**Kick-off: AC servo motor, 130 mm flange, 0.85 kW**

Builders of machine tools and handling axes need a compact servo motor for belt and coupling drives. We want a middle-priced product and expect to build 10,000 a year. Processes and suppliers are open.

**Performance**
- 5.39 N m continuous at 1,500 rpm, 13.5 N m peak, 3,000 rpm top speed, either way.
- The customer's drive gives three-phase 220 V, 6.5 A continuous and 16.3 A peak.
- Absolute position at 23 bits a turn, 5 V supply.
- Cogging below 2 % of rated torque.
- No holding brake.

**Loads and life**
- 490 N radially at the middle of the key, with 100 N along the shaft in either direction.
- 20,000 hours of bearing life at 1,500 rpm, in any mounting position.

**Surroundings**
- Machine halls up to 40 °C, with dust, oil mist and water jets: IP65, shaft included.
- No fan and no coolant.

**What it must fit**
- Flange 130 mm square, four 9 mm holes on a 145 mm circle for M8 socket screws driven from the motor's side, pilot 110 h7. The machine's register takes up to 8 mm of pilot.
- Shaft end 22 h6, reaching 57 mm from the flange face, with a 6 x 6 x 30 key, section to DIN 6885, and an M5 end thread.
- The machine's cables end in M23 plugs, four-pin for power and seven-pin for the encoder. They arrive from the flange end, along one side of the motor.

**Room and mass**
- At most 175 mm behind the flange face.
- At most 120 mm from the shaft axis on the plug side; elsewhere nothing outside the flange's square.
- At most 6.5 kg, as one fitter hangs it on the machine alone.

**Service**
- A fitter must be able to change the encoder without disturbing the bearings or the flange joint.

---

### What the numbers ask for

5.39 N m at 1,500 rpm (157 rad/s) is 0.85 kW. The hard limits are 6.5 A, no fan and 175 mm of length.

The radial load acts 42 mm ahead of the flange. With bearing centres 14.5 and 98.5 mm behind it, the span is 84 mm and the overhang 56.5 mm:

- front bearing: 490 x 140.5 / 84 = 820 N
- rear bearing: 490 x 56.5 / 84 = 330 N

### How large a barrel fits between the mounting screws

The M8 screws sit 72.5 mm from the axis and their heads are 13 mm across, so their inner edges are at 66 mm. A barrel of 129 mm diameter leaves them 1.5 mm. Blocks of fins fill the flats of the 130 mm square, clear of the corners.

Inside the barrel I fit a stator of 122 mm with an 84 mm bore, 40 mm long. The rotor measures 82.6 mm over its wrapped magnets, which leaves a 0.7 mm running gap at their crowns.

### The main choices

| Choice | Taken | Alternative | Why it loses |
|---|---|---|---|
| Winding | 12 slots, 10 poles, one coil a tooth | 12 slots, 8 poles | Winding factor 0.866 against 0.933: 5.2 N m at 6.5 A, short of 5.39 |
| Frame | Extruded tube between two cast shields | One cast pot | 1.2° of draft over 68 mm is 1.4 mm a side to turn away, beside a 3.5 mm wall |
| Body screws | Four short M6 at each end | Four long through bolts | Opening the rear would also release the front shield |
| Bearings | Front fixed, rear sliding | Both fixed | At 40 K, 84 mm of aluminium outgrows steel by 0.04 mm and loads the balls |

### Torque from 6.5 amperes

Each coil has 36 turns of 0.9 mm wire, with four coils in series a phase. I assume a fundamental gap field of 0.9 T:

- flux linkage: 144 x 0.933 x 0.9 x 0.084 x 0.040 / 5 = 0.081 Wb
- rated torque: 1.5 x 5 x 0.081 x 6.5 x √2 = 5.6 N m
- peak by the same line at 16.3 A: 14.0 N m. Saturation takes some of this; I estimate 13.5 N m, with no margin.
- back EMF at 3,000 rpm: 1,571 x 0.081 x √(3/2) = 156 V between lines, below the 220 V supply

Twelve slots and ten poles give 60 small cogging steps a turn. The magnets' crowns also fall away by 0.6 mm towards their edges, which softens each step.

At 3,000 rpm an 18.3 g magnet pulls outwards with 0.0183 x 0.039 x 314² = 70 N. Spread over its 18.5 x 40 mm seat, that is 0.1 MPa on the glue. The 0.3 mm glass wrap is the second hold.

### Getting the heat out without a fan

A phase holds about 18.6 m of wire, 0.73 ohm at 130 °C. Copper loss is 3 x 6.5² x 0.73 = 93 W, at 10 A/mm². That is dense for a motor without a fan, so the path from stator to fins must stay closed. Even so, about 0.1 m² of skin and fins at 10 W/m²K would stand 93 K above the hall, before iron loss. The flange must draw much of the heat off: the winding's temperature has to be worked out with the buyer's mounting plate, whose size isn't known yet.

The stator is shrunk in with 0.1 mm of interference. Aluminium outgrows that at 0.1 / (122 x 11.5e-6) = 71 K above room temperature, or about 90 °C. A retaining compound for 180 °C therefore fills the joint and carries the torque: 13.5 N m over the rim is only 0.014 MPa.

### Shaft, bearings and thrust

The front 6205 is held both ways on both rings, so the shaft end stays put. The rear 6204 slides in its seat against a 175 N wave washer. An O-ring in that seat keeps the outer ring from creeping. The preload exceeds 100 N of thrust plus about 20 N of rotor weight, so the shaft never shifts through the bearing play.

In the worst direction the front bearing carries 820 N radially and 295 N axially. Its equivalent load is 0.56 x 820 + 1.9 x 295 = 1.02 kN. With a 14 kN rating, life is (14 / 1.02)³ = 2,600 million turns, over 28,000 h at 1,500 rpm.

Bending reaches about 18 MPa nominal, both at the front bearing and at the retaining ring's groove just ahead of it. A notch factor of 4 at the groove makes that 72 MPa, low for 42CrMo4, which bears over 300 MPa in reversed bending.

### Keeping water out and volts in

The three body joints each have a 2 mm O-ring in a 1.6 mm gap, and their screws lie outside the seals. A 24 x 47 x 7 lip seal closes the shaft; at 3,000 rpm its lip sees 3.8 m/s. A flat gasket sits under each receptacle.

Liners and end insulators part the coils from the iron, and a wedge shuts each slot. The soldered coil ends pass less than 2 mm from the rear shield's bore, so insulating tape lines the bore there.

### Wiring that can be closed up

Twenty-four coil ends go to pins in a ring-shaped board, which makes the three phases and the star point. This saves hand-sleeved joints. Three phase leads and an earth lead rise through a well to the power receptacle on the rear shield. Spare loops let their pins be clipped in ahead of the elbow's mouth.

The encoder receptacle stands on the cover, 34 mm to the side, so that both plugs can face the flange end. Its harness has a loop that lets the cover stand off while the encoder is unplugged.

### Materials and processes at 10,000 a year

| Pieces | Material | Process and what it asks |
|---|---|---|
| Front and rear shields, encoder cover | A380 | Die-cast with draft, cored to even walls; fits machined |
| Housing | 6063-T6 | Extruded; fins and screw ports run full length; sawn and bored |
| Shaft | 42CrMo4 | Turned, milled, ground; reliefs at the ground shoulders |
| Stator and rotor sheets, 80 each | M400-50A, 0.5 mm | Stamped from one strip, interlocked in the die |
| Balance rings | 5052-H32 | Stamped |
| End insulators, 24 | PPS-GF40 | Moulded; the rear ones staked over the board |
| Slot liners and wedges | Polyester laminate | Die-cut; liners folded hot |
| Star board | FR4 | Etched, drilled |
| Receptacle gaskets | NBR | Die-cut |

Bought: encoder, M23 receptacles, magnets, wire, bearings, seals, retaining rings, key and screws.

### Order of assembly and service

1. Insulate, wind and impregnate the stator; shrink the housing over it.
2. Build and balance the rotor; press on the rear bearing by its inner ring.
3. Press the rotor into the front bearing in its shield, with a tube backing the inner ring.
4. Guide the rotor into the stator; fix the front screws.
5. Close the rear shield while drawing the leads out; fit the power receptacle, then the shaft seal.
6. Fit the encoder; plug it in, zero it and close the cover.

To change the encoder, a fitter removes four M3 cover screws, the plug, the cap, one M4 and two M3 screws. The new one must be zeroed with direct current through the winding.

### Check against the brief

| Target | Verdict |
|---|---|
| 5.39 N m at 6.5 A | 5.6 N m calculated on an assumed field, before drag and iron loss; to be tested |
| 13.5 N m at 16.3 A | Estimated at the limit; to be tested |
| 3,000 rpm on 220 V | 156 V back EMF; to be tested |
| Continuous rating at 40 °C, no fan | Not shown, depends on the mounting plate; to be tested |
| Cogging under 2 % | To be tested |
| 23-bit absolute position, 5 V | Met by the bought encoder |
| No brake | Met; without current the shaft is free |
| Shaft loads, 20,000 h | Met by calculation, 28,000 h; grease life to be tested |
| IP65 | To be tested |
| Flange, shaft end, M23 plugs | Met: four 9 mm holes on 145 mm, pilot 110 h7 and 6 mm high, shaft 22 h6 x 57 mm, four and seven pins; the flange screw in line with the encoder's turret needs a key shorter than 95 mm |
| 175 mm behind the flange | Met, 155 mm |
| 120 mm on the plug side | Met, 105.5 mm |
| Inside the flange's square elsewhere | Met at nominal size, 65 mm against 65 mm; the tolerances of the extrusion and the castings must be set inwards only |
| 6.5 kg | Met: 5.6 kg nominal, and the sum of the pieces is nearer 5.9 kg |
| Encoder change | Met; needs re-zeroing |
| Middle price | Not costed; quotes needed before release |

The weak spots are peak torque without margin and a densely loaded winding with no temperature sensor. A field calculation with saturation must settle the torque first; if it falls short, the stack must grow. The drive must protect the winding from overload, which the buyer has still to confirm.

design.py (build123d, millimetres) builds the pieces and their assembly, and ends with product, the parts list, where each made piece names the folder of its shop programs. Its other words: bodies: what moves as one, the first standing still; joins: how the copies of a body hold; joints: a tree, each at 0 in the pose drawn; flexible: thin and springy; cables: drawn only; order: each copy with the way it comes from, and how far; show: about six seconds of the product at work; stands: false if it is held, hung or bolted down; mounted: what a wall, door or bench holds; set: formed after fitting; in_place: wound, tied or threaded where it sits; yearly: how many are made in a year; spec: the ratings, loads, sizes and flows of such a product; drives: what moves each axis. Part 1 of 2:

FILE: design.py
"""AC servo motor: 130 mm flange, 0.85 kW, 10 poles, 12 slots, 23-bit absolute encoder, no brake.

Each motor piece lies about its own z axis, which points from the shaft end to the encoder, with y up.
A "depth" is a distance behind the flange face.
"""
from functools import cache
from math import cos, dist, radians, sin, tan

from build123d import *


# ---- Body
FRAME = 130
HALF = FRAME / 2
BARREL_D = 129
BLOCK_IN, BLOCK_OUT = 19.5, 43  # each side carries two blocks of fins between these offsets
TIE = (35.5, 59)  # one of the four body screws, which stand in a pinwheel
TIE_D, TIE_CLEAR, TIE_LENGTH, TIE_THREAD = 6, 6.6, 25, 16
LOCK_WASHER_D, LOCK_WASHER_T = {4: 7, 6: 9.9}, {4: 1.2, 6: 1.6}  # DIN 7980, by the size of the screw
STOCK = 0.5  # on cast faces that are machined
DRAFT = 1.2
SHIELD_PLAY, COVER_PLAY = 0.02, 0.1  # of the spigots in their registers: H7/j6 for the shields, which carry the bearings
LEAD_IN = 0.6
CORD, GROOVE_W, GROOVE_DEPTH = 2, 2.6, 1.6  # O-rings to ISO 3601, squeezed by 19 %
FRONT_RING_BORE, REAR_RING_BORE, COVER_RING_BORE = 115, 117, 94  # free; their grooves stretch them by 2 to 3 %
RAMP_L, RAMP_ANGLE = 1.8, 20  # the lead-in of each register, for its O-ring
RAMP = RAMP_L * tan(radians(RAMP_ANGLE))
SPIGOT_L, GROOVE_AT = 8, 2.2
TAP_DRILL = {2.5: 2.05, 3: 2.5, 4: 3.3, 5: 4.2, 6: 5}
PITCH = {2: 0.4, 2.5: 0.45, 3: 0.5, 4: 0.7, 5: 0.8, 6: 1}

# ---- Front shield; its mounting face is the usual 130 servo flange: 4 x 9 on 145, pilot 110 h7
FLANGE_T, FLANGE_R, FRONT_L = 12, 16, 17.5
BOLT_CIRCLE, BOLT_D, BOLT_CHAMFER = 145, 9, 0.5
PILOT_D, PILOT_H, PILOT_UNDER = 110, 6, 0.02
RECESS_D, RECESS_FLOOR = 99.5, 2
HUB_D, HUB_H = 55, 4.5
RIB_W, RIB_H, RIB_BLEND = 7.2, 3.5, 1
POCKET_W, POCKET_DEPTH = 12.5, 6.5
WEB_T, INNER_RIB_W, INNER_RIB_TOP = 3.5, 3, 14
FRONT_BOSS_D, FRONT_BOSS_END, FRONT_ROOM_D, FRONT_THROAT_D = 62, 26.5, 115, 42
SEAL_D, SEAL_W, SEAL_SEAT = 47, 7, 3.5  # DIN 3760 seal 24 x 47 x 7

# ---- Bearings (bore, outside, width, the diameter that parts the rings) and their retainers
FRONT_BEARING, FRONT_BEARING_AT = (25, 52, 15, 33.6), 7  # 6205 C3
REAR_BEARING, REAR_BEARING_AT = (20, 47, 14, 28.6), 91.5  # 6204
BORE_RING_T, BORE_GROOVE_D, BORE_GROOVE_W = 2, 55, 2.15  # DIN 472 52 x 2
SHAFT_RING_T, SHAFT_GROOVE_D, SHAFT_GROOVE_W = 1.2, 23.9, 1.3  # DIN 471 25 x 1.2
BEARING_PRESS, BEARING_SLIDE = 0.02, 0.01  # the front seat is M7, the rear one H6
CREEP_CORD, CREEP_GROOVE_W, CREEP_GROOVE_DEPTH = 1.5, 2, 1.25  # an O-ring in the rear seat keeps the sliding ring from turning
WAVES, WAVE_ROOM, WAVE_T, WAVE_PRELOAD = 3, 2.5, 0.7, 0.2

# ---- Housing
HOUSING_L = 68
FIN_PITCH, FIN_GAP, FIRST_GAP = 5.2, 3.3, 23
FIN_FLOOR, PORT_FLOOR = 60.5, 63.5  # of the grooves: the two over each screw port are shallow
PLAIN_FLOORS, SCREW_FLOORS = [FIN_FLOOR] * 4, [FIN_FLOOR] * 2 + [PORT_FLOOR] * 2
SHELF_GAPS, SHELF_FLOOR = (49.8, 54.8, 59.8), 41
FRONT_REGISTER_D, REAR_REGISTER_D, EXTRUDED_BORE = 121, 123, 120  # the stator passes the rear register without touching it
REAR_AT = FRONT_L + HOUSING_L

# ---- Rear shield, from its joint face
BAND_T, REAR_BARREL_D, REAR_BARREL_L, REAR_L = 10, 127, 30, 33.5
BAND_POCKET = 6
REAR_FINS, REAR_FIN_T = (23.8, 29.6, 35.4, 41.2), 3
PAD_W, PAD_TOP, POWER_AT = 30, 65.5, 19
SEAT_D, REAR_ROOM_D, REAR_FLOOR, REAR_BOSS_D, REAR_BOSS_START = 117, 117, 22.5, 56, 4
REAR_THROAT_D, ENCODER_FACE, POWER_WELL_D, POWER_WELL_DEPTH = 30, 26.5, 20, 10.5
EARTH_AT, EARTH_FACE, EARTH_SPOT_D, EARTH_THREAD, LUG_T = (-20, 35), 12, 12, 8.5, 0.8
ROOM_DRAW = 0.7  # the room's wall comes in by this much down to its floor
SLEEVE_W, SLEEVE_T = 15, 0.25  # lines the room round the coils' terminals: over 3 mm of air from them to the shield
COVER_AT = REAR_AT + REAR_L

# ---- Encoder cover, from its joint face
COVER_D, COVER_L, COVER_WALL, COVER_EDGE = 100, 36, 3, 4
COVER_FLANGE_T, COVER_SPIGOT_L, COVER_ROOM_D = 4, 6.5, 93
PRY_TURNS, PRY_CIRCLE, PRY_D, PRY_DEPTH = (80, 260), 119, 10, 1.5  # two notches for levering the cover off
COVER_CIRCLE, COVER_SCREW_TURN, COVER_THREAD, COVER_CLEAR = 109, 20, 7, 3.4
TURRET_X, TURRET_TOP, TURRET_AT = 34, 61, 15
TURRET_WELL_D, TURRET_FLOOR = 22, 28

# ---- Shaft; its end is 22 h6, with a keyway to DIN 6885
SHAFT_D, SHAFT_OUT, SHAFT_STEP = 22, 57, 7.5
TRACK_D, TRACK_RAMP = 24, 25  # the seal's track, which the front bearing passes clear, and the angle of the cone that leads onto it
SHAFT_UNDER, KEY_PRESS = 0.01, 0.03  # the middle of h6, and of the keyway's P9
KEY_W, KEY_L, KEYWAY_DEPTH, KEY_BACK, KEY_HOLE_AT, KEY_TURN = 6, 30, 3.5, 0.5, 9.5, 35
END_THREAD_D, END_THREAD, END_CENTRE_D = 5, 12, 6
COLLAR_D, CORE_SEAT_D, STUB_SHOULDER_D, STUB_D = 32, 28, 16, 9
STUB_AT, STUB_END, STUB_THREAD, STUB_CENTRE_D = 113, 129, 10, 4.8
JOURNAL_PRESS, CORE_PRESS, STATOR_PRESS = 0.01, 0.06, 0.1
NECK_D = CORE_SEAT_D + CORE_PRESS - 2 * LEAD_IN  # the core seat's lead-in runs out in it
RELIEF_W, RELIEF_DEPTH = 1.5, 0.25
TAB_W, TAB_H = 5, 1.2  # the rotor sheets' key

# ---- Stator and rotor
SHEET_T, SHEETS, STACK_AT = 0.5, 80, 33
STACK_L = SHEET_T * SHEETS
STACK_END = STACK_AT + STACK_L
SLOTS, POLES = 12, 10
STATOR_D, STATOR_BORE, TOOTH_W, SHOE_BACK, SLOT_BOTTOM, SLOT_MOUTH, SLOT_R = 122, 84, 11, 43.7, 54.7, 3, 0.75
TOOTH_TURNS = [180 / SLOTS + k * 360 / SLOTS for k in range(SLOTS)]
PEG_AT, PEG_D, PEG_L = 58, 2, 2.5  # in the yoke behind each tooth, where the flux parts
NOTCH_TURNS, NOTCH_W, NOTCH_DEPTH = range(45, 360, 90), 3, 0.8  # they clock the stack while the housing is shrunk on, and fill with the adhesive
LOCK_D, LOCK_H, LOCK_PRESS = 2, 0.25, 0.02  # half-sheared interlocks: the die presses each sheet's pegs into the pits of the next
STATOR_LOCK_AT, ROTOR_LOCK_AT = 57.8, 30
LINER_T, LINER_OPEN, LINER_OVER = 0.25, 3.2, 2.5  # the liners stand out at both ends, as creepage from wire to iron
WEDGE_W, WEDGE_T, WEDGE_OVER = 7.8, 0.5, 5  # a wedge shuts each slot and laps both cuffs of the liner: over 3 mm from wire to iron
COIL_IN, COIL_OUT, COIL_BUILD, COIL_ROWS, WIRE_D = 44.4, 53.7, 4, 9, 0.9  # 36 turns in four layers
SADDLE_H, SADDLE_R, CHEEK_T, INNER_CHEEK_W, OUTER_CHEEK_W, CHEEK_H = 4, 1.4, 1.5, 14.6, 19.5, 10
POST_T, POST_W, POST_H = 2.6, 11, 8  # the rear insulators' block for two terminal pins and a stud
PIN_D, PIN_L, PIN_DEEP, PIN_SPREAD = 1, 8.3, 3.5, 4
PIN_AT = COIL_OUT + POST_T / 2
STUD_D, STUD_HEAD_D, STUD_HEAD_H = 1.5, 2.6, 0.7
CORE_D, MAGNET_T, MAGNET_W, WRAP_T = 75, 3.5, 18.5, 0.3
CROWN_R = 26
LIGHTEN_D, LIGHTEN_CIRCLE, POLE_RIB_W, POLE_RIB_H = 13, 49, 4.8, 1
BALANCE_D, BALANCE_T, BALANCE_HOLE = 80, 3, 4

# ---- Star board
BOARD_D, BOARD_BORE, BOARD_T, PIN_HOLE, STUD_HOLE, LEAD_HOLE = 114, 58, 1.6, 1.3, 1.6, 1.9
BOARD_AT, BOARD_TURN = STACK_END + CHEEK_H, 30  # the phase leads leave it just short of the well
LEAD_PADS = {"U": (41, 8), "V": (38, -1), "W": (35, -10)}  # radius and angle
LACE_AT, LACE_TURN, LACE_SPAN, LACE_HOLE, LACE_W, LACE_T = 38, 30, 8.4, 3, 2.4, 1  # a cable tie holds them down on the board

# ---- Encoder, from the face that it is screwed to
ENCODER_AT = REAR_AT + ENCODER_FACE
ENCODER_D, ENCODER_L, EAR_T, EAR_CIRCLE, EAR_THREAD = 46, 19, 0.3, 58, 6.5
ENCODER_HUB_D, ENCODER_HUB_L = 14, 20
BOARD_SCREW_CIRCLE, BOARD_SCREW_TURNS, BOARD_SCREW_THREAD = 42, (60, 140, 300), 4.5
SOCKET_TURN, SOCKET_MOUTH, SOCKET_H, SIGNAL_PLUG_OUT = 200, 20, 5, 3
CAP_T, CAP_SKIRT, CAP_H = 1, 5, 8.5  # the cap keeps the harness off the hub and its screw
HARNESS_LOOP_R = 34

# ---- M23 receptacles, from the underside of the base, mouth towards -y
BASE_W, BASE_T, BASE_HOLES, BASE_THREAD = 28, 4, 22.6, 5.5
GASKET_D, GASKET_BORE, GASKET_T, GASKET_SEAT_D, GASKET_SEAT_DEPTH = 26.6, 23, 1, 27, 0.8  # sunk, with room to bulge, so that the base sits on metal
BUSH_BORE, BUSH_L, BUSH_RIM_D, BUSH_RIM_T = 17.5, 9.2, 21.5, 0.7  # lines the power leads' well
NECK_THREAD_D, RISER_BORE, NUT_D, NUT_H, RISER_D = 21, 17, 25.4, 7, 23.4
ELBOW_AXIS, ELBOW_D, ELBOW_FLAT, ELBOW_CREST = 26.6, 26, 10, 13.4
MOUTH_OUT, MOUTH_D, MOUTH_BORE, ELBOW_FRONT, ELBOW_BACK = 39.5, 23, 20.2, 24.5, 16
ELBOW_HEEL = 12.5
INSERT_DEEP, INSERT_L, CONTACT_DEEP, CONTACT_L = 13, 14, 1.5, 29
POWER_PIN_D, POWER_PIN_CIRCLE, SIGNAL_PIN_D, SIGNAL_PIN_CIRCLE = 2, 4.8, 1.5, 6.1
SIGNAL_SWIVEL = 4
POWER_LEAD_D = 2.2
# Each power lead has a spare loop under the well, so that its pin comes out of the elbow's mouth: x, y and depth where it turns back
SPARE_LOOPS = {"earth": (14, 48, 103), "U": (-10, 43, 100), "V": (-13, 45, 99), "W": (-14, 49, 97)}

# ---- Blank labels
LABEL_T, RATING_LABEL, RATING_AT, TEST_LABEL, TEST_AT = 0.1, (25, 50), 51, (20, 16), 105.5


# ---------------------------------------------------------------- shared features
def polar(radius, angle):
    return radius * cos(radians(angle)), radius * sin(radians(angle))


def spun(point, angle):
    """A point (x, y, ...) turned about the axis."""
    c, s = polar(1, angle)
    return (point[0] * c - point[1] * s, point[0] * s + point[1] * c, *point[2:])


def outline(points, plane=Plane.XY):
    """A closed outline through (x, y) or (x, y, corner radius)."""
    with BuildSketch(plane) as sketch:
        Polygon(*[p[:2] for p in points], align=None)
        for x, y, *radius in points:
            if radius:
                fillet(sketch.vertices().sort_by_distance((x, y, 0))[0], radius[0])
    return sketch.sketch


def section(points):
    """Half a section through (radius, z), to be revolved about z."""
    return outline(points, Plane.XZ)


def drill_depth(d, thread):
    return thread + 3 * PITCH[d]


def tapped(d, thread):
    """The room of a blind tapped hole that enters at z = 0 and runs to -z."""
    core, depth = TAP_DRILL[d] / 2, drill_depth(d, thread)
    with BuildPart() as hole:
        revolve(section([(0, 0), (d / 2, 0), (d / 2, -thread), (core, -thread), (core, -depth), (0, -depth - core * tan(radians(20)))]), Axis.Z)
    return hole.part


def spigot(register_d, play, length, face, way):
    """Half the outline of a turned spigot with its O-ring groove, from the joint face to its tip."""
    r, root = (register_d - play) / 2, register_d / 2 - GROOVE_DEPTH
    steps = [(r, 0), (r, GROOVE_AT), (root, GROOVE_AT), (root, GROOVE_AT + GROOVE_W), (r, GROOVE_AT + GROOVE_W), (r, length - LEAD_IN), (r - 2 * LEAD_IN, length + LEAD_IN)]
    return [(radius, face + way * z) for radius, z in steps]


def ramp(register_d, face, way):
    """The lead-in of a register, from the air in front of its face to the bore."""
    return [(register_d / 2 + 1.5 * RAMP, face - way * RAMP_L / 2), (register_d / 2, face + way * RAMP_L)]


def receptacle_seat():
    """What is cut for a receptacle whose base stands on z = 0: the face, the gasket's seat and four threads."""
    with BuildPart() as seat:
        Box(PAD_W + 4, 2 * PAD_W, 3, align=(Align.CENTER, Align.CENTER, Align.MIN))
        Cylinder(GASKET_SEAT_D / 2, GASKET_SEAT_DEPTH, align=(Align.CENTER, Align.CENTER, Align.MAX))
        with Locations(*BASE_SCREWS):
            add(tapped(2.5, BASE_THREAD))
    return seat.part


TIES = [spun(TIE, a) for a in range(0, 360, 90)]
BOLTS = [polar(BOLT_CIRCLE / 2, a) for a in range(45, 360, 90)]
COVER_SCREWS = [polar(COVER_CIRCLE / 2, COVER_SCREW_TURN + a) for a in range(0, 360, 90)]
EAR_SCREWS = [(side * EAR_CIRCLE / 2, 0) for side in (1, -1)]
BASE_SCREWS = [(i * BASE_HOLES / 2, j * BASE_HOLES / 2) for i in (-1, 1) for j in (-1, 1)]
FAR = FRAME  # a radius beyond every piece
FRONT_SPIGOT = spigot(FRONT_REGISTER_D, SHIELD_PLAY, SPIGOT_L, FRONT_L, 1)
REAR_SPIGOT = spigot(REAR_REGISTER_D, SHIELD_PLAY, SPIGOT_L, 0, -1)
COVER_SPIGOT = spigot(COVER_D, COVER_PLAY, COVER_SPIGOT_L, 0, -1)
# Pockets in the thickest places of the shields' joint faces; the housing's end faces shut them all round
POCKET_TOP = FIN_FLOOR - 0.8
FRONT_POCKETS = ([(-41.5, 45.7, 1.2), (-34, 51.5, 20), (-25, 56.4, 20), (-16, POCKET_TOP, 1), (-41.5, POCKET_TOP, 1.5)],
                 [(16, POCKET_TOP, 1), (25, 56.4, 20), (30.5, 53.6, 1.2), (30.5, POCKET_TOP, 1.2)], [(32, 54, 1), (40, 46.8, 1), (40, 54, 1.2)])
REAR_POCKETS = ([(-41.5, 47.7, 1.2), (-32, 54.6, 20), (-21, POCKET_TOP, 0.9), (-41.5, POCKET_TOP, 1.5)],
                [(21, POCKET_TOP, 0.8), (30.5, 55.4, 1.2), (30.5, POCKET_TOP, 1.2)], [(33, 54, 0.9), (40, 48.9, 0.9), (40, 54, 1.2)])


def core_pockets(shape, face, depth):
    """The four pockets of that shape, sunk from a face."""
    with BuildPart() as pocket:
        extrude(Pos(0, 0, face) * shape, amount=abs(depth), dir=(0, 0, depth / abs(depth)), taper=2)
    with BuildPart() as pockets, PolarLocations(0, 4):
        add(pocket.part)
    return pockets.part


# ---------------------------------------------------------------- front shield
FRONT_THROAT_CAST = FRONT_THROAT_D / 2 - STOCK
FRONT_SEAT_D = FRONT_BEARING[1] - BEARING_PRESS
RIM_CORE_AT, RIM_CORE_W = 62.3, 2.5  # short slots beside the spigot, which the housing's barrel shuts
RIM_CORES = (14, 22), (43, 47), (68, 76)  # from angle to angle: a tail on each large pocket, and one behind the lug
FRONT_POCKET_FLOORS = 4.5, 7.8, 8.5, 8.2  # depths of the three pockets and of the slots
DIMPLE_AT, DIMPLE_D, DIMPLE_DEPTH = (46.3, 60.2), 4.5, 3  # shallow, in the back of each lug, beside the bolt's washer


@cache
def front_pockets():
    """The cores that come from behind, into the joint face and the lugs."""
    face = FRONT_L + STOCK
    with BuildSketch() as rim:
        for start, end in RIM_CORES:
            with BuildLine(mode=Mode.PRIVATE) as path:
                CenterArc((0, 0), RIM_CORE_AT, start, end - start)
            SlotArc(path.line.edge(), RIM_CORE_W)
    with BuildSketch() as dimples, Locations(DIMPLE_AT, DIMPLE_AT[::-1]):
        Circle(DIMPLE_D / 2)
    pockets = [core_pockets(shape, face, floor - face) for shape, floor in zip([*map(outline, FRONT_POCKETS), rim.sketch], FRONT_POCKET_FLOORS)]
    return [*pockets, core_pockets(dimples.sketch, FLANGE_T, -DIMPLE_DEPTH)]


@cache
def front_shield_casting():
    floor, back, tip = RECESS_FLOOR, RECESS_FLOOR + WEB_T, FRONT_L + SPIGOT_L
    rim, bearing_r, seal_r = FRONT_REGISTER_D / 2 + STOCK, FRONT_BEARING[1] / 2, SEAL_D / 2
    with BuildPart() as shield:
        # Flange, drafted forwards from the parting at its back
        with BuildSketch(Plane.XY.offset(FLANGE_T)):
            RectangleRounded(FRAME, FRAME, FLANGE_R)
        extrude(amount=-FLANGE_T - STOCK, taper=DRAFT)
        fillet(shield.edges().group_by(Axis.Z)[0], 1.4)
        # The cross and barrel that meet the housing
        for turn in (0, 90):
            with BuildSketch(Plane.XY.offset(FLANGE_T)):
                RectangleRounded(FRAME, 2 * BLOCK_OUT, 1.5, rotation=turn)
            extrude(amount=FRONT_L + STOCK - FLANGE_T, taper=DRAFT)
        with BuildSketch(Plane.XY.offset(FLANGE_T)):
            Circle(BARREL_D / 2)
        extrude(amount=FRONT_L + STOCK - FLANGE_T, taper=DRAFT)
        # Open pockets for the screw heads
        for turn in range(0, 360, 90):
            with BuildSketch(Plane.XY.offset(-STOCK)):
                with Locations(spun((TIE[0], TIE[1] + POCKET_W / 2), turn)):
                    SlotCenterToCenter(POCKET_W, POCKET_W, rotation=90 + turn)
            extrude(amount=POCKET_DEPTH + STOCK, taper=3, mode=Mode.SUBTRACT)
        # Pilot, recess, seal hub, web, bearing boss and spigot
        Cylinder(rim - 1, FRAME, mode=Mode.SUBTRACT)
        revolve(section([
            (seal_r - 0.3, -HUB_H), (HUB_D / 2, -HUB_H, 0.8), (HUB_D / 2 + 0.5, floor, 1.2), (RECESS_D / 2 - 0.6, floor, 1.2),
            (RECESS_D / 2, -PILOT_H, 0.6), (PILOT_D / 2 + 0.4, -PILOT_H), (PILOT_D / 2 + 0.6, -STOCK), (rim, -STOCK),
            (rim, FRONT_L + STOCK), (rim - 0.2, tip), (FRONT_ROOM_D / 2, tip, 0.6), (FRONT_ROOM_D / 2 - 0.6, back, 1.5),
            (FRONT_BOSS_D / 2 + 0.8, back, 2), (FRONT_BOSS_D / 2, FRONT_BOSS_END, 0.6), (bearing_r - 0.25, FRONT_BOSS_END),
            (bearing_r - 0.9, FRONT_BEARING_AT + STOCK), (FRONT_THROAT_CAST + 0.25, FRONT_BEARING_AT + STOCK),
            (FRONT_THROAT_CAST, SEAL_SEAT - STOCK), (seal_r - 0.7, SEAL_SEAT - STOCK)]), Axis.Z)
        # Four diagonal ribs in the recess, blended into its floor
        w = RIB_W / 2
        flank = [(w, -RIB_H, 0.8), (w + 0.4, floor, RIB_BLEND), (w + 3, floor + 0.3), (w + 3, floor + 1)]
        for turn in range(45, 360, 90):
            across = Plane(origin=(*polar(HUB_D / 2 - 2, turn), 0), x_dir=(*polar(1, turn + 90), 0), z_dir=(*polar(1, turn), 0))
            extrude(outline(flank + [(-p[0], *p[1:]) for p in reversed(flank)], across), amount=(RECESS_D - HUB_D) / 2 + 3.5, dir=across.z_dir)
        # Ribs from the bearing boss to the rim
        w = INNER_RIB_W / 2
        for turn in range(0, 360, 45):
            across = Plane(origin=(*polar(FRONT_BOSS_D / 2 - 1, turn + 22.5), 0), x_dir=(*polar(1, turn + 112.5), 0), z_dir=(*polar(1, turn + 22.5), 0))
            extrude(outline([(-w - 0.3, back - 1), (w + 0.3, back - 1), (w - 0.2, INNER_RIB_TOP, 1), (0.2 - w, INNER_RIB_TOP, 1)], across), amount=(FRONT_ROOM_D - FRONT_BOSS_D) / 2 + 2, dir=across.z_dir)
        for pockets in front_pockets():
            add(pockets, mode=Mode.SUBTRACT)
        # Cored leads of the holes, which end at the parting
        for places, d, start, stop in ((BOLTS, BOLT_D, -STOCK, FLANGE_T), (TIES, TIE_CLEAR, FRONT_L + STOCK, FLANGE_T), (TIES, TIE_CLEAR, POCKET_DEPTH, FLANGE_T)):
            with BuildSketch(Plane.XY.offset(start)):
                with Locations(*places):
                    Circle(d / 2 - 0.2)
            extrude(amount=stop - start, taper=2.5, mode=Mode.SUBTRACT)
    return shield.part


def make_front_shield():
    bearing_r, seal_r, pilot_r = FRONT_SEAT_D / 2, SEAL_D / 2, (PILOT_D - PILOT_UNDER) / 2
    ring_at = FRONT_BEARING_AT + FRONT_BEARING[2]
    with BuildPart() as shield:
        add(front_shield_casting())
        # Flange face and pilot
        revolve(section([(FAR, 0), (pilot_r, 0), (pilot_r, 0.5 - PILOT_H), (pilot_r - 1, -0.5 - PILOT_H), (FAR, -0.5 - PILOT_H)]), Axis.Z, mode=Mode.SUBTRACT)
        # Joint face and spigot
        revolve(section([(FAR, FRONT_L), *FRONT_SPIGOT, (FAR, FRONT_L + SPIGOT_L + LEAD_IN)]), Axis.Z, mode=Mode.SUBTRACT)
        # Seal seat, throat, bearing seat and ring groove
        revolve(section([
            (0, -HUB_H), (seal_r + LEAD_IN, -HUB_H), (seal_r, LEAD_IN - HUB_H), (seal_r, SEAL_SEAT), (FRONT_THROAT_D / 2, SEAL_SEAT),
            (FRONT_THROAT_D / 2, FRONT_BEARING_AT), (bearing_r, FRONT_BEARING_AT), (bearing_r, ring_at), (BORE_GROOVE_D / 2, ring_at),
            (BORE_GROOVE_D / 2, ring_at + BORE_GROOVE_W), (bearing_r, ring_at + BORE_GROOVE_W), (bearing_r, FRONT_BOSS_END - LEAD_IN),
            (bearing_r + LEAD_IN, FRONT_BOSS_END), (0, FRONT_BOSS_END)]), Axis.Z, mode=Mode.SUBTRACT)
        with Locations(Plane.XY.reverse()):
            with Locations(*[(-x, y) for x, y in BOLTS]):
                CounterSinkHole(BOLT_D / 2, BOLT_D / 2 + BOLT_CHAMFER, FRONT_L, 90)
        with Locations(*TIES):
            Hole(TIE_CLEAR / 2)
    return shield.part


# ---------------------------------------------------------------- housing
@cache
def housing_profile():
    """The extruded section, with four screw ports."""
    with BuildSketch() as profile:
        Circle(BARREL_D / 2)
        with PolarLocations(0, 4):
            with Locations(*[(side * (BLOCK_IN + BLOCK_OUT) / 2, HALF - 10) for side in (1, -1)]):
                Rectangle(BLOCK_OUT - BLOCK_IN, 20)
            for side, floors in ((1, SCREW_FLOORS), (-1, PLAIN_FLOORS)):
                for k, floor in enumerate(floors):
                    with Locations((side * (FIRST_GAP + k * FIN_PITCH), floor)):
                        RectangleRounded(FIN_GAP, 20, min(1.4, (HALF - floor) / 2), align=(Align.CENTER, Align.MIN), mode=Mode.SUBTRACT)
            with Locations(*[(SHELF_FLOOR, height) for height in SHELF_GAPS]):
                RectangleRounded(4, FIN_GAP - 0.1, 1.2, align=(Align.MIN, Align.CENTER), mode=Mode.SUBTRACT)
        tips = [v for v in profile.vertices() if abs(max(abs(v.X), abs(v.Y)) - HALF) < 1e-3]
        fillet(tips, 0.6)
        Circle(EXTRUDED_BORE / 2, mode=Mode.SUBTRACT)
        with Locations(*TIES):
            Circle(TAP_DRILL[TIE_D] / 2, mode=Mode.SUBTRACT)
    return profile.sketch


def housing_bore():
    """(radius, z) from the rear: register, lead-in, the stator's seat and shoulder, front register."""
    seat, shoulder, register_end = STATOR_D / 2, STACK_AT - FRONT_L, HOUSING_L - SPIGOT_L - 0.5
    return [*ramp(REAR_REGISTER_D, HOUSING_L, -1), (REAR_REGISTER_D / 2, register_end), (seat, register_end - RAMP_L), (seat, shoulder), (FRONT_REGISTER_D / 2, shoulder)]


def make_housing():
    with BuildPart() as housing:
        extrude(housing_profile(), amount=HOUSING_L)
        revolve(section([(0, HOUSING_L + 1), *housing_bore(), *ramp(FRONT_REGISTER_D, 0, 1)[::-1], (0, -1)]), Axis.Z, mode=Mode.SUBTRACT)
        with Locations(*[(x, y, z) for x, y in TIES for z in (TIE_THREAD / 2, HOUSING_L - TIE_THREAD / 2)]):
            Cylinder(TIE_D / 2, TIE_THREAD, mode=Mode.SUBTRACT)
    return housing.part


# ---------------------------------------------------------------- rear shield
REAR_SEAT_END = REAR_BEARING_AT - REAR_AT + REAR_BEARING[2] + WAVE_ROOM
REAR_THROAT_CAST = REAR_THROAT_D / 2 - STOCK
REAR_SEAT_D = REAR_BEARING[1] + BEARING_SLIDE
CREEP_AT = REAR_BEARING_AT - REAR_AT + REAR_BEARING[2] / 2
CREEP_GROOVE_D = REAR_BEARING[1] + 2 * CREEP_GROOVE_DEPTH


@cache
def rear_pockets():
    return [core_pockets(outline(points), -STOCK, BAND_POCKET) for points in REAR_POCKETS]


@cache
def rear_shield_casting():
    barrel, room, bearing_r, end = REAR_BARREL_D / 2, REAR_ROOM_D / 2, REAR_BEARING[1] / 2, REAR_L + STOCK
    inner, wall = ENCODER_FACE, COVER_D / 2  # the floor steps back round the cover's register
    with BuildPart() as side:
        # Band: two blocks a side, which close the housing's fins
        with BuildSketch(Plane.XY.offset(-STOCK)):
            with GridLocations(BLOCK_IN + BLOCK_OUT, 0, 2, 1), Locations((0, HALF - 10)):
                RectangleRounded(BLOCK_OUT - BLOCK_IN, 20, 1.2)
        extrude(amount=BAND_T + STOCK, taper=DRAFT)
        fillet(side.edges().group_by(Axis.Z)[-1], 0.8)
        # Four short fins, rounded at their ends, on the half that has no screw
        with BuildPart():
            with BuildSketch(Plane.XY.offset(BAND_T - 1)):
                with Locations(*[(-x, HALF - 10.25) for x in REAR_FINS]):
                    RectangleRounded(REAR_FIN_T, 20, 1)
            extrude(amount=REAR_BARREL_L - BAND_T + 0.5, taper=DRAFT)
            extrude(outline([(HALF + 1, 0), (HALF + 1, end), (HALF - 7, end), (HALF - 7, REAR_BARREL_L), (HALF - 0.4, REAR_BARREL_L, 3), (HALF - 0.1, 0)], Plane.YZ), amount=FAR, both=True, mode=Mode.SUBTRACT)
    with BuildPart() as shield:
        with PolarLocations(0, 4):
            add(side.part)
        # Pad of the power receptacle, solid with the barrel and the cover's seat
        with BuildSketch(Plane.XY.offset(-STOCK)):
            with Locations((0, PAD_TOP + 0.8 - 7)):
                RectangleRounded(PAD_W + 0.5, 14, 1)
        extrude(amount=end + STOCK, taper=0.8)
        revolve(section([(0, -SPIGOT_L), (room + 1, -SPIGOT_L), (room + 1, inner + 1), (wall + 3, inner + 1), (wall + 3, end), (0, end)]), Axis.Z, mode=Mode.SUBTRACT)
        # Barrel, spigot, floor, bearing boss and the seat of the cover
        revolve(section([
            (room, -SPIGOT_L), (REAR_REGISTER_D / 2 + 0.3, -SPIGOT_L), (REAR_REGISTER_D / 2 + STOCK, -STOCK), (BARREL_D / 2 + 0.2, -STOCK),
            (BARREL_D / 2, BAND_T - 0.5, 0.4), (barrel, BAND_T - 0.5), (barrel - 0.45, REAR_BARREL_L, 2), (SEAT_D / 2 + 0.2, REAR_BARREL_L, 1),
            (SEAT_D / 2, end), (COVER_D / 2 - 0.3, end), (COVER_D / 2 - 0.7, ENCODER_FACE + STOCK), (REAR_THROAT_CAST + 0.3, ENCODER_FACE + STOCK),
            (REAR_THROAT_CAST, REAR_SEAT_END - STOCK), (bearing_r - 0.85, REAR_SEAT_END - STOCK), (bearing_r - 0.25, REAR_BOSS_START),
            (REAR_BOSS_D / 2 - 0.5, REAR_BOSS_START, 0.6), (REAR_BOSS_D / 2 + 0.2, REAR_FLOOR, 2), (wall + 0.5, REAR_FLOOR, 1.5),
            (wall + 3, inner, 1.2), (room - ROOM_DRAW, inner, 1.2)]), Axis.Z)
        for pockets in rear_pockets():
            add(pockets, mode=Mode.SUBTRACT)
        with BuildSketch(Plane.XY.offset(BAND_T)):
            with Locations(*TIES):
                Circle(TIE_CLEAR / 2 - 0.2)
        extrude(amount=-BAND_T - STOCK, taper=2.5, mode=Mode.SUBTRACT)
        # Ribs, and bosses for the screws of encoder, earth lug and cover
        w = INNER_RIB_W / 2
        for turn in range(0, 360, 60):
            across = Plane(origin=(*polar(REAR_BOSS_D / 2 - 1.5, turn), 0), x_dir=(*polar(1, turn + 90), 0), z_dir=(*polar(1, turn), 0))
            extrude(outline([(0.2 - w, REAR_FLOOR - 5, 1), (w - 0.2, REAR_FLOOR - 5, 1), (w + 0.3, inner + 0.3), (-w - 0.3, inner + 0.3)], across), amount=room - REAR_BOSS_D / 2 + 2, dir=across.z_dir)
        for places, top, d in ((EAR_SCREWS, REAR_FLOOR - 7, 8), ([EARTH_AT], EARTH_FACE - STOCK, 10.5), (COVER_SCREWS, REAR_FLOOR - 2.5, 8)):
            with BuildSketch(Plane.XY.offset(inner + 0.3)):
                with Locations(*places):
                    Circle(d / 2)
            extrude(amount=top - inner - 0.3, taper=2)
    return shield.part


def make_rear_shield():
    bearing_r, register = REAR_SEAT_D / 2, COVER_D / 2
    with BuildPart() as shield:
        add(rear_shield_casting())
        # Joint face and spigot
        revolve(section([(FAR, 0), *REAR_SPIGOT, (FAR, -SPIGOT_L - LEAD_IN)]), Axis.Z, mode=Mode.SUBTRACT)
        # Sliding bearing seat, throat, encoder face, cover register and seat
        revolve(section([
            (0, REAR_BOSS_START), (bearing_r + LEAD_IN, REAR_BOSS_START), (bearing_r, REAR_BOSS_START + LEAD_IN), (bearing_r, REAR_SEAT_END),
            (REAR_THROAT_D / 2, REAR_SEAT_END), (REAR_THROAT_D / 2, ENCODER_FACE), (register, ENCODER_FACE), (register, REAR_L - RAMP_L),
            (register + RAMP, REAR_L), (FAR, REAR_L), (FAR, REAR_L + 1), (0, REAR_L + 1)]), Axis.Z, mode=Mode.SUBTRACT)
        with Locations((0, 0, CREEP_AT)):
            Cylinder(CREEP_GROOVE_D / 2, CREEP_GROOVE_W, mode=Mode.SUBTRACT)
        with Locations(*TIES):
            Hole(TIE_CLEAR / 2)
        with Locations(*[(x, y, REAR_L) for x, y in COVER_SCREWS]):
            add(tapped(3, COVER_THREAD), mode=Mode.SUBTRACT)
        with Locations(*[(x, y, ENCODER_FACE) for x, y in EAR_SCREWS]):
            add(tapped(3, EAR_THREAD), mode=Mode.SUBTRACT)
        # The earth boss is spot-faced and kept free of paint
        with Locations(Location((*EARTH_AT, EARTH_FACE), (180, 0, 0))):
            Cylinder(EARTH_SPOT_D / 2, 2 * STOCK, align=(Align.CENTER, Align.CENTER, Align.MIN), mode=Mode.SUBTRACT)
            add(tapped(4, EARTH_THREAD), mode=Mode.SUBTRACT)
        # Pad: the receptacle's seat and the well of the leads
        with Locations(Location((0, PAD_TOP, POWER_AT), (-90, 0, 0))):
            add(receptacle_seat(), mode=Mode.SUBTRACT)
            Cylinder(POWER_WELL_D / 2, POWER_WELL_DEPTH, align=(Align.CENTER, Align.CENTER, Align.MAX), mode=Mode.SUBTRACT)
    return shield.part


def make_terminal_sleeve():
    """Stuck into the rear shield's room, flush with the spigot's tip."""
    mouth, end = REAR_ROOM_D / 2, SLEEVE_W - SPIGOT_L
    far = mouth - ROOM_DRAW * SLEEVE_W / (SPIGOT_L + ENCODER_FACE)
    with BuildPart() as sleeve:
        revolve(section([(mouth, -SPIGOT_L), (far, end), (far - SLEEVE_T, end), (mouth - SLEEVE_T, -SPIGOT_L)]), Axis.Z)
    return sleeve.part


# ---------------------------------------------------------------- encoder cover
PRY_NOTCHES = [polar(PRY_CIRCLE / 2, a) for a in PRY_TURNS]


def turret_well(height):
    """The cored well under the encoder receptacle, up to that height."""
    with BuildPart() as well:
        with Locations(Location((TURRET_X, TURRET_FLOOR, TURRET_AT), (-90, 0, 0))):
            Cone(TURRET_WELL_D / 2 - 1, TURRET_WELL_D / 2 - 1 + (height - TURRET_FLOOR) * tan(radians(1.8)), height - TURRET_FLOOR, align=(Align.CENTER, Align.CENTER, Align.MIN))
        fillet(well.edges().sort_by(Axis.Y)[0], 2)
    return well.part


@cache
def cover_room():
    inside = COVER_L - COVER_WALL
    with BuildPart() as room:
        revolve(section([(0, -COVER_SPIGOT_L), (COVER_ROOM_D / 2 + 0.3, -COVER_SPIGOT_L), (COVER_ROOM_D / 2 - 0.7, inside, 2), (0, inside)]), Axis.Z)
    return room.part


@cache
def cover_body():
    """The cover's outside as cast."""
    r, left, right, top = COVER_D / 2, TURRET_X - PAD_W / 2 - 0.5, TURRET_X + PAD_W / 2 + 0.5, TURRET_TOP + 1
    with BuildPart() as cover:
        # Turret of the encoder receptacle
        extrude(outline([(left, 30), (left + 18, 14), (right, TURRET_FLOOR - 3, 4), (right, top, 1), (left, top, 1)], Plane.XY.offset(-STOCK)), amount=TURRET_AT + PAD_W / 2 + STOCK, dir=(0, 0, 1), taper=1)
        fillet(cover.edges().group_by(Axis.Z)[-1], 0.4)
        revolve(section([
            (0, -COVER_SPIGOT_L), (r + 0.3, -COVER_SPIGOT_L), (r + STOCK, -STOCK), (SEAT_D / 2, -STOCK),
            (SEAT_D / 2 - 0.15, COVER_FLANGE_T, 0.8), (r, COVER_FLANGE_T, 1), (r - 0.65, COVER_L, COVER_EDGE), (0, COVER_L)]), Axis.Z)
    return cover.part


@cache
def cover_casting():
    with BuildPart() as cover:
        add(cover_body())
        add(cover_room(), mode=Mode.SUBTRACT)
        add(turret_well(TURRET_TOP + 2), mode=Mode.SUBTRACT)
    return cover.part


def make_encoder_cover():
    with BuildPart() as cover:
        add(cover_casting())
        revolve(section([(FAR, 0), *COVER_SPIGOT, (FAR, -COVER_SPIGOT_L - LEAD_IN)]), Axis.Z, mode=Mode.SUBTRACT)
        with Locations(*COVER_SCREWS):
            Hole(COVER_CLEAR / 2)
        with Locations(*PRY_NOTCHES):
            Cylinder(PRY_D / 2, 2 * PRY_DEPTH, mode=Mode.SUBTRACT)
        with Locations(Location((TURRET_X, TURRET_TOP, TURRET_AT), (-90, 0, 0))):
            add(receptacle_seat(), mode=Mode.SUBTRACT)
    return cover.part


# ---------------------------------------------------------------- shaft and rotor
CORE_SEAT_AT, CORE_SEAT_END = STACK_AT - BALANCE_T, STACK_END + BALANCE_T + 1
COLLAR_AT = FRONT_BEARING_AT + FRONT_BEARING[2]
JOURNAL_END = REAR_BEARING_AT + REAR_BEARING[2] + 1
KEYWAY_W, KEYWAY_END = KEY_W - KEY_PRESS, KEY_BACK + KEY_L - SHAFT_OUT
TABWAY_W, TABWAY_FLOOR, TABWAY_START = TAB_W + 0.1, CORE_SEAT_D / 2 - TAB_H - 0.2, CORE_SEAT_AT + 0.3


def shaft_steps():
    """(diameter, from, to) of each step, from the drive end."""
    return [(SHAFT_D - SHAFT_UNDER, -SHAFT_OUT, -SHAFT_STEP), (TRACK_D, -SHAFT_STEP, SEAL_SEAT),
            (FRONT_BEARING[0] + JOURNAL_PRESS, SEAL_SEAT, COLLAR_AT), (COLLAR_D, COLLAR_AT, CORE_SEAT_AT),
            (CORE_SEAT_D + CORE_PRESS, CORE_SEAT_AT, CORE_SEAT_END), (NECK_D, CORE_SEAT_END, REAR_BEARING_AT),
            (REAR_BEARING[0] + JOURNAL_PRESS, REAR_BEARING_AT, JOURNAL_END), (STUB_SHOULDER_D, JOURNAL_END, STUB_AT), (STUB_D - 0.01, STUB_AT, STUB_END)]


def drive_end():
    """(radius, z) from the drive end to the collar: shaft end, cone, seal track, lead-in, bearing seat."""
    end, track, seat = (step[0] / 2 for step in shaft_steps()[:3])
    return [(end - LEAD_IN, -SHAFT_OUT), (end, LEAD_IN - SHAFT_OUT), (end, -SHAFT_STEP), (track, (track - end) / tan(radians(TRACK_RAMP)) - SHAFT_STEP),
            (track, SEAL_SEAT), (seat, SEAL_SEAT + seat - track), (seat, COLLAR_AT)]


def shaft_outline():
    """(radius, z) along the shaft, with a lead-in on each step."""
    points = [*drive_end(), (COLLAR_D / 2 - LEAD_IN, COLLAR_AT), (COLLAR_D / 2, COLLAR_AT + LEAD_IN)]
    for d, start, end in shaft_steps()[3:]:
        points += [(d / 2, start)] * (start > COLLAR_AT) + [(d / 2, end - LEAD_IN), (d / 2 - LEAD_IN, end)]
    return list(dict.fromkeys((round(r, 3), z) for r, z in points))


def shaft_grooves():
    """(root diameter, from, width): the circlip's groove and four reliefs."""
    reliefs = [(FRONT_BEARING[0], COLLAR_AT - RELIEF_W), (CORE_SEAT_D, CORE_SEAT_AT), (REAR_BEARING[0], REAR_BEARING_AT), (STUB_D, STUB_AT)]
    return [(SHAFT_GROOVE_D, FRONT_BEARING_AT - SHAFT_GROOVE_W, SHAFT_GROOVE_W)] + [(d - 2 * RELIEF_DEPTH, z, RELIEF_W) for d, z in reliefs]


def make_shaft():
    with BuildPart() as shaft:
        revolve(section([(0, -SHAFT_OUT), *shaft_outline(), (0, STUB_END)]), Axis.Z)
        for root, start, width in shaft_grooves():
            revolve(section([(root / 2, start), (COLLAR_D, start), (COLLAR_D, start + width), (root / 2, start + width)]), Axis.Z, mode=Mode.SUBTRACT)
        # Keyway, open at the shaft end, and the way of the rotor sheets' tabs in line with it
        for floor, width, start, end in ((SHAFT_D / 2 - KEYWAY_DEPTH, KEYWAY_W, -SHAFT_OUT - KEY_W, KEYWAY_END), (TABWAY_FLOOR, TABWAY_W, TABWAY_START, REAR_BEARING_AT + TAB_W)):
            with BuildSketch(Plane.ZX.offset(floor)):
                with Locations(((start + end) / 2, 0)):
                    SlotOverall(end - start, width)
            extrude(amount=KEY_W, mode=Mode.SUBTRACT)
        with Locations(Location((0, 0, -SHAFT_OUT), (180, 0, 0))):
            add(tapped(END_THREAD_D, END_THREAD), mode=Mode.SUBTRACT)
            CounterSinkHole(TAP_DRILL[END_THREAD_D] / 2, END_CENTRE_D / 2, 3, 60)
        with Locations((0, 0, STUB_END)):
            add(tapped(4, STUB_THREAD), mode=Mode.SUBTRACT)
            CounterSinkHole(TAP_DRILL[4] / 2, STUB_CENTRE_D / 2, 3, 60)
    return shaft.part


def make_key():
    """Lies along z with its underside on y = 0; the hole takes a screw that jacks it out."""
    with BuildPart() as key:
        with BuildSketch(Plane.ZX):
            with Locations((KEY_L / 2, 0)):
                SlotOverall(KEY_L, KEY_W)
            with Locations((KEY_HOLE_AT, 0)):
                Circle(1.5, mode=Mode.SUBTRACT)
        extrude(amount=KEY_W)
        chamfer(key.edges().group_by(Axis.Y)[-1], 0.3)
    return key.part


def pole_rib():
    """Outline of the rib between two magnets, on the +y axis."""
    w, r = POLE_RIB_W / 2, CORE_D / 2
    return [(-w, r - 1), (w, r - 1), (w, r + POLE_RIB_H, 0.3), (-w, r + POLE_RIB_H, 0.3)]


LIGHTEN_HOLES = [polar(LIGHTEN_CIRCLE / 2, a) for a in range(54, 414, 72)]
ROTOR_LOCKS = [polar(ROTOR_LOCK_AT, a) for a in range(18, 360, 72)]


def interlocks(places):
    """The pegs on top of a sheet and the pits under them."""
    with BuildPart() as pegs, Locations(*[(x, y, SHEET_T) for x, y in places]):
        Cylinder((LOCK_D + LOCK_PRESS) / 2, LOCK_H, align=(Align.CENTER, Align.CENTER, Align.MIN))
    with BuildPart() as pits, Locations(*places):
        Cylinder(LOCK_D / 2, LOCK_H, align=(Align.CENTER, Align.CENTER, Align.MIN))
    return pegs.part, pits.part


def make_rotor_lamination():
    pegs, pits = interlocks(ROTOR_LOCKS)
    with BuildPart() as sheet:
        with BuildSketch():
            Circle(CORE_D / 2)
            with PolarLocations(0, POLES):
                add(outline(pole_rib()))
            Circle(CORE_SEAT_D / 2, mode=Mode.SUBTRACT)
            with Locations((0, CORE_SEAT_D / 2 - TAB_H)):
                RectangleRounded(TAB_W, 4, 0.3, align=(Align.CENTER, Align.MIN))
            with Locations(*LIGHTEN_HOLES):
                Circle(LIGHTEN_D / 2, mode=Mode.SUBTRACT)
        extrude(amount=SHEET_T)
        add(pegs)
        add(pits, mode=Mode.SUBTRACT)
    return sheet.part


def make_ring(outside, inside, length):
    with BuildPart() as ring:
        with BuildSketch():
            Circle(outside / 2)
            Circle(inside / 2, mode=Mode.SUBTRACT)
        extrude(amount=length)
    return ring.part


def make_balance_ring():
    """Its holes clear the pegs of the last sheet, and take the balancing putty."""
    with BuildPart() as ring:
        add(make_ring(BALANCE_D, CORE_SEAT_D, BALANCE_T))
        with Locations(*ROTOR_LOCKS):
            Hole(BALANCE_HOLE / 2)
    return ring.part


CROWN_AT = CORE_D / 2 + MAGNET_T - CROWN_R  # the centre of a magnet's crown


def make_rotor_wrap():
    """The tape lies on the crowns and spans the gaps between them."""
    with BuildPart() as wrap:
        with BuildSketch():
            for radius, mode in ((CROWN_R + WRAP_T, Mode.ADD), (CROWN_R, Mode.SUBTRACT)):
                reach = CROWN_AT + radius / cos(radians(180 / POLES))
                add(outline([(*polar(reach, k * 360 / POLES), radius) for k in range(POLES)]), mode=mode)
        extrude(amount=STACK_L)
    return wrap.part


def make_magnet():
    with BuildPart() as magnet:
        with BuildSketch():
            with Locations((CROWN_AT, 0)):
                Circle(CROWN_R)
            Rectangle(CORE_D, MAGNET_W, align=(Align.MIN, Align.CENTER), mode=Mode.INTERSECT)
            Circle(CORE_D / 2, mode=Mode.SUBTRACT)
        extrude(amount=STACK_L)
        chamfer(magnet.edges().filter_by(Axis.Z), 0.3)
    return magnet.part


# ---------------------------------------------------------------- stator
def slot_corners(inset=0.0):
    """The corners of half a slot that lies on the +x axis, that far inside it: at its bottom and under the shoe."""
    c, s = polar(1, 180 / SLOTS)
    return [(x, (x * s - TOOTH_W / 2 - inset) / c, SLOT_R - inset) for x in (SLOT_BOTTOM - inset, SHOE_BACK + inset)]


def both_halves(upper):
    return upper + [(p[0], -p[1], *p[2:]) for p in reversed(upper)]


def slot_outline():
    """The shoes' backs lie square to the slot, as a seat for the wedge, so that each shoe is thickest at its root."""
    return both_halves([*slot_corners(), (SHOE_BACK, SLOT_MOUTH / 2, 0.3), (STATOR_BORE / 2 - 2, SLOT_MOUTH / 2)])


STATOR_LOCKS = [polar(STATOR_LOCK_AT, a) for a in range(0, 360, 60)]
PEG_HOLES = [polar(PEG_AT, a) for a in TOOTH_TURNS]


def notch_outline():
    """A notch in the rim, on the +x axis."""
    floor, w = STATOR_D / 2 - NOTCH_DEPTH, NOTCH_W / 2
    return [(floor, -w), (floor + 2, -w), (floor + 2, w), (floor, w)]


def make_stator_lamination():
    pegs, pits = interlocks(STATOR_LOCKS)
    with BuildPart() as sheet:
        with BuildSketch():
            Circle((STATOR_D + STATOR_PRESS) / 2)
            Circle(STATOR_BORE / 2, mode=Mode.SUBTRACT)
            with PolarLocations(0, SLOTS):
                add(outline(slot_outline()), mode=Mode.SUBTRACT)
            with PolarLocations(0, len(NOTCH_TURNS), NOTCH_TURNS[0]):
                add(outline(notch_outline()), mode=Mode.SUBTRACT)
            with Locations(*PEG_HOLES):
                Circle(PEG_D / 2, mode=Mode.SUBTRACT)
        extrude(amount=SHEET_T)
        add(pegs)
        add(pits, mode=Mode.SUBTRACT)
    return sheet.part


def liner_path(inset):
    """Half the liner's fold, that far inside the slot: bottom corner, shoulder, end of the cuff."""
    return [*slot_corners(inset), (SHOE_BACK + inset, LINER_OPEN / 2)]


def make_slot_liner():
    with BuildPart() as liner:
        extrude(outline(both_halves(liner_path(0) + liner_path(LINER_T)[::-1]), Plane.XY.offset(-LINER_OVER)), amount=STACK_L + 2 * LINER_OVER, dir=(0, 0, 1))
    return liner.part


def wedge_outline():
    w, end = WEDGE_W / 2, STACK_L + WEDGE_OVER
    return [(-w, -WEDGE_OVER, 2), (w, -WEDGE_OVER, 2), (w, end, 2), (-w, end, 2)]

def make_slot_wedge():
    """Slid in between the wound coils and the liner's cuffs; its ends lie between the insulators' inner cheeks."""
    with BuildPart() as wedge:
        extrude(outline(wedge_outline(), Plane.YZ.offset(SHOE_BACK + LINER_T)), amount=WEDGE_T, dir=(1, 0, 0))
    return wedge.part


FOOT_START, FOOT_END = COIL_IN - CHEEK_T, PEG_AT + PEG_D / 2 + 0.5
TERMINALS = [(PIN_AT, side * PIN_SPREAD) for side in (1, -1)]


def insulator(outer_h):
    """Stands on the end of a tooth that lies on the +x axis, with its foot between the ends of two liners and its peg tight in the yoke."""
    w, peg = TOOTH_W / 2 + LINER_T, PEG_D / 2 + 0.03
    with BuildPart() as cap:
        with Locations((FOOT_START, 0)):
            Box(FOOT_END - FOOT_START, TOOTH_W - 0.2, LINER_OVER, align=(Align.MIN, Align.CENTER, Align.MIN))
        saddle = [(-w, LINER_OVER), (w, LINER_OVER), (w, SADDLE_H, SADDLE_R), (-w, SADDLE_H, SADDLE_R)]
        extrude(outline(saddle, Plane.YZ.offset(COIL_IN - 0.5)), amount=COIL_OUT - COIL_IN + 1, dir=(1, 0, 0))
        for x, width, height in ((COIL_IN - CHEEK_T / 2, INNER_CHEEK_W, CHEEK_H), (COIL_OUT + CHEEK_T / 2, OUTER_CHEEK_W, outer_h)):
            with BuildSketch(Plane.XY.offset(LINER_OVER)):
                with Locations((x, 0)):
                    RectangleRounded(CHEEK_T, width, 0.5)
            extrude(amount=height - LINER_OVER, taper=1)
        with BuildSketch(), Locations(((COIL_IN + COIL_OUT) / 2, 0)):
            RectangleRounded(COIL_OUT - COIL_IN - 0.5, TOOTH_W - 3.5, 1)
        extrude(amount=LINER_OVER - 0.1, taper=2, mode=Mode.SUBTRACT)
        with BuildPart(mode=Mode.PRIVATE) as pin:
            revolve(section([(0, 0), (peg, 0), (peg, LEAD_IN - PEG_L), (peg - 0.3, -PEG_L), (0, -PEG_L)]), Axis.Z)
        with Locations((PEG_AT, 0)):
            add(pin.part)
    return cap.part


def make_tooth_insulator():
    return insulator(CHEEK_H)


def make_terminal_insulator(staked=True):
    """The rear insulator: a block holds the coil's two pins, and a stud between them is hot-staked over the star board."""
    low, proud = (Align.CENTER, Align.CENTER, Align.MIN), STUD_HEAD_H * (STUD_HEAD_D / STUD_D) ** 2
    with BuildPart() as cap:
        add(insulator(POST_H))
        with BuildSketch(Plane.XY.offset(LINER_OVER)), Locations((PIN_AT, 0)):
            RectangleRounded(POST_T, POST_W, 0.5)
        extrude(amount=POST_H - LINER_OVER, taper=1)
        with Locations((PIN_AT, 0, POST_H)):
            Cone(POST_T / 2 - 0.12, POST_T / 2 - 0.16, CHEEK_H - POST_H, align=low)
        with Locations((PIN_AT, 0, CHEEK_H)):
            Cylinder(STUD_D / 2, BOARD_T + (0 if staked else proud), align=low)
        if staked:
            with Locations((PIN_AT, 0, CHEEK_H + BOARD_T)):
                Cylinder(STUD_HEAD_D / 2, STUD_HEAD_H, align=low)
        with Locations(*[(x, y, POST_H - PIN_DEEP) for x, y in TERMINALS]):
            Cylinder(PIN_D / 2, PIN_DEEP, align=low, mode=Mode.SUBTRACT)
    return cap.part


def make_terminal_pin():
    with BuildPart() as pin:
        Cylinder(PIN_D / 2, PIN_L, align=(Align.CENTER, Align.CENTER, Align.MIN))
        chamfer(pin.edges().filter_by(GeomType.CIRCLE), 0.3)
    return pin.part


def make_coil():
    # The winding of the tooth on the +x axis is one body, with its outer row of turns and both ends
    w, h, pitch = TOOTH_W + 2 * LINER_T, STACK_L + 2 * SADDLE_H, (COIL_OUT - COIL_IN) / COIL_ROWS
    with BuildPart() as coil:
        for row in range(2 * COIL_ROWS + 1):
            build = COIL_BUILD - (0 if row % 2 else 0.3)
            start, end = max(row / 2 - 0.35 if row % 2 else row / 2 - 0.15, 0), min(row / 2 + 0.35 if row % 2 else row / 2 + 0.15, COIL_ROWS)
            with BuildSketch(Plane.YZ.offset(COIL_IN + start * pitch)):
                with Locations((0, STACK_L / 2)):
                    RectangleRounded(w + 2 * build, h + 2 * build, SADDLE_R + build)
                    RectangleRounded(w, h, SADDLE_R, mode=Mode.SUBTRACT)
            extrude(amount=(end - start) * pitch)
        # Start and finish each rise to a pin and are wrapped twice round it
        top = STACK_L + POST_H
        for x, y in TERMINALS:
            with BuildLine(mode=Mode.PRIVATE) as path:
                FilletPolyline((x - 4, y, top - 1.5), (x - 4, y, top + 0.7), (x - PIN_D, y, top + 0.7), radius=WIRE_D)
            with BuildSketch(Plane.XY.offset(top - 1.5)), Locations((x - 4, y)):
                Circle(WIRE_D / 2)
            sweep(path=path.wire())
            with Locations((x, y, top)):
                add(make_ring(PIN_D + 2 * WIRE_D, PIN_D, 2 * WIRE_D))
    return coil.part


def coil_end(tooth, side):
    return spun((PIN_AT, side * PIN_SPREAD), TOOTH_TURNS[tooth])


STUDS = [polar(PIN_AT, a) for a in TOOTH_TURNS]
LACE_HOLES = [polar(LACE_AT + side * LACE_SPAN / 2, LACE_TURN) for side in (1, -1)]


def make_star_board():
    with BuildPart() as board:
        with BuildSketch():
            Circle(BOARD_D / 2)
            Circle(BOARD_BORE / 2, mode=Mode.SUBTRACT)
            for places, d in (([coil_end(tooth, side) for tooth in range(SLOTS) for side in (1, -1)], PIN_HOLE), (STUDS, STUD_HOLE),
                              ([polar(*pad) for pad in LEAD_PADS.values()], LEAD_HOLE), (LACE_HOLES, LACE_HOLE)):
                with Locations(*places):
                    Circle(d / 2, mode=Mode.SUBTRACT)
        extrude(amount=BOARD_T)
    return board.part


def make_lead_tie():
    """Drawn tight through two holes of the board and over the three leads, with its tail cut off."""
    w, top = (LACE_SPAN - LACE_T) / 2, BOARD_T + POWER_LEAD_D
    with BuildPart() as tie:
        with BuildSketch(Plane.XZ):
            add(outline([(side * (w + LACE_T), z, r) for side, z, r in ((-1, -LACE_T, 1.2), (1, -LACE_T, 1.2), (1, top + LACE_T, 1.8), (-1, top + LACE_T, 1.8))]))
            add(outline([(side * w, z, r) for side, z, r in ((-1, 0, 0.2), (1, 0, 0.2), (1, top, 0.8), (-1, top, 0.8))]), mode=Mode.SUBTRACT)
        extrude(amount=LACE_W / 2, both=True)
        with Locations((0, 0, top)):
            Box(4.2, 4.6, 3.4, align=(Align.CENTER, Align.CENTER, Align.MIN))
    return tie.part


def make_earth_lug():
    with BuildPart() as lug:
        with BuildSketch():
            Circle(4)
            Rectangle(8, 4, align=(Align.MIN, Align.CENTER))
            Circle(4.3 / 2, mode=Mode.SUBTRACT)
        extrude(amount=LUG_T)
        with Locations(Location((9.5, 0, 1.9), (0, 90, 0))):
            Cylinder(1.9, 6)
    return lug.part


# ---------------------------------------------------------------- bearings, retainers, seals, screws
def ball_row(bore, outside, width, play):
    """The room that the balls sweep."""
    with BuildPart() as row:
        with Locations((0, 0, width / 2)):
            Torus((bore + outside) / 4, 0.145 * (outside - bore) + play)
    return row.part


def make_inner_ring(bore, outside, width, split):
    with BuildPart() as ring:
        add(make_ring(split, bore, width))
        chamfer(ring.edges().filter_by(GeomType.CIRCLE).group_by(SortBy.RADIUS)[0], 0.5)
        add(ball_row(bore, outside, width, 0.03), mode=Mode.SUBTRACT)
    return ring.part


def make_outer_ring(bore, outside, width, split):
    # The outer ring, its seals and the row of balls are one body
    with BuildPart() as ring:
        add(make_ring(outside, split + 0.6, width))
        chamfer(ring.edges().filter_by(GeomType.CIRCLE).group_by(SortBy.RADIUS)[-1], 0.5)
        add(ball_row(bore, outside, width, 0))
    return ring.part


def make_circlip(seat_d, width, thickness, lug, way):
    """A tapered retaining ring with two eyes; way is 1 on a shaft and -1 in a bore."""
    r = seat_d / 2
    with BuildPart() as clip:
        with BuildSketch():
            with Locations((0, -way * width / 4)):
                Circle(r + way * width * 0.75)
            if way < 0:
                Circle(r)
                with Locations((0, width / 4)):
                    Circle(r - width * 0.75, mode=Mode.SUBTRACT)
            eyes = [polar(r + way * lug / 2, 90 + side * (12 if way > 0 else 16)) for side in (1, -1)]
            with Locations(*eyes):
                Circle(lug / 2 - 0.05)
                Circle(lug / 5, mode=Mode.SUBTRACT)
            if way > 0:
                Circle(r, mode=Mode.SUBTRACT)
            Rectangle(2 * (abs(eyes[0][0]) - lug / 2 + 0.4), seat_d, align=(Align.CENTER, Align.MIN), mode=Mode.SUBTRACT)
        extrude(amount=thickness)
    return clip.part


def make_wave_washer():
    # Drawn a little higher than its room; free, it stands 1.7 mm higher than that room
    swing = (WAVE_ROOM + WAVE_PRELOAD - WAVE_T) / 2
    with BuildPart() as washer:
        for start in (0, 180):
            edges = [Edge.make_spline([Vector(*polar(r, a), swing * (1 + cos(radians(WAVES * a))) - WAVE_PRELOAD / 2) for a in range(start, start + 181, 5)]) for r in (20, REAR_BEARING[1] / 2 - 0.4)]
            extrude(Face.make_surface_from_curves(*edges), amount=WAVE_T, dir=(0, 0, 1))
    return washer.part
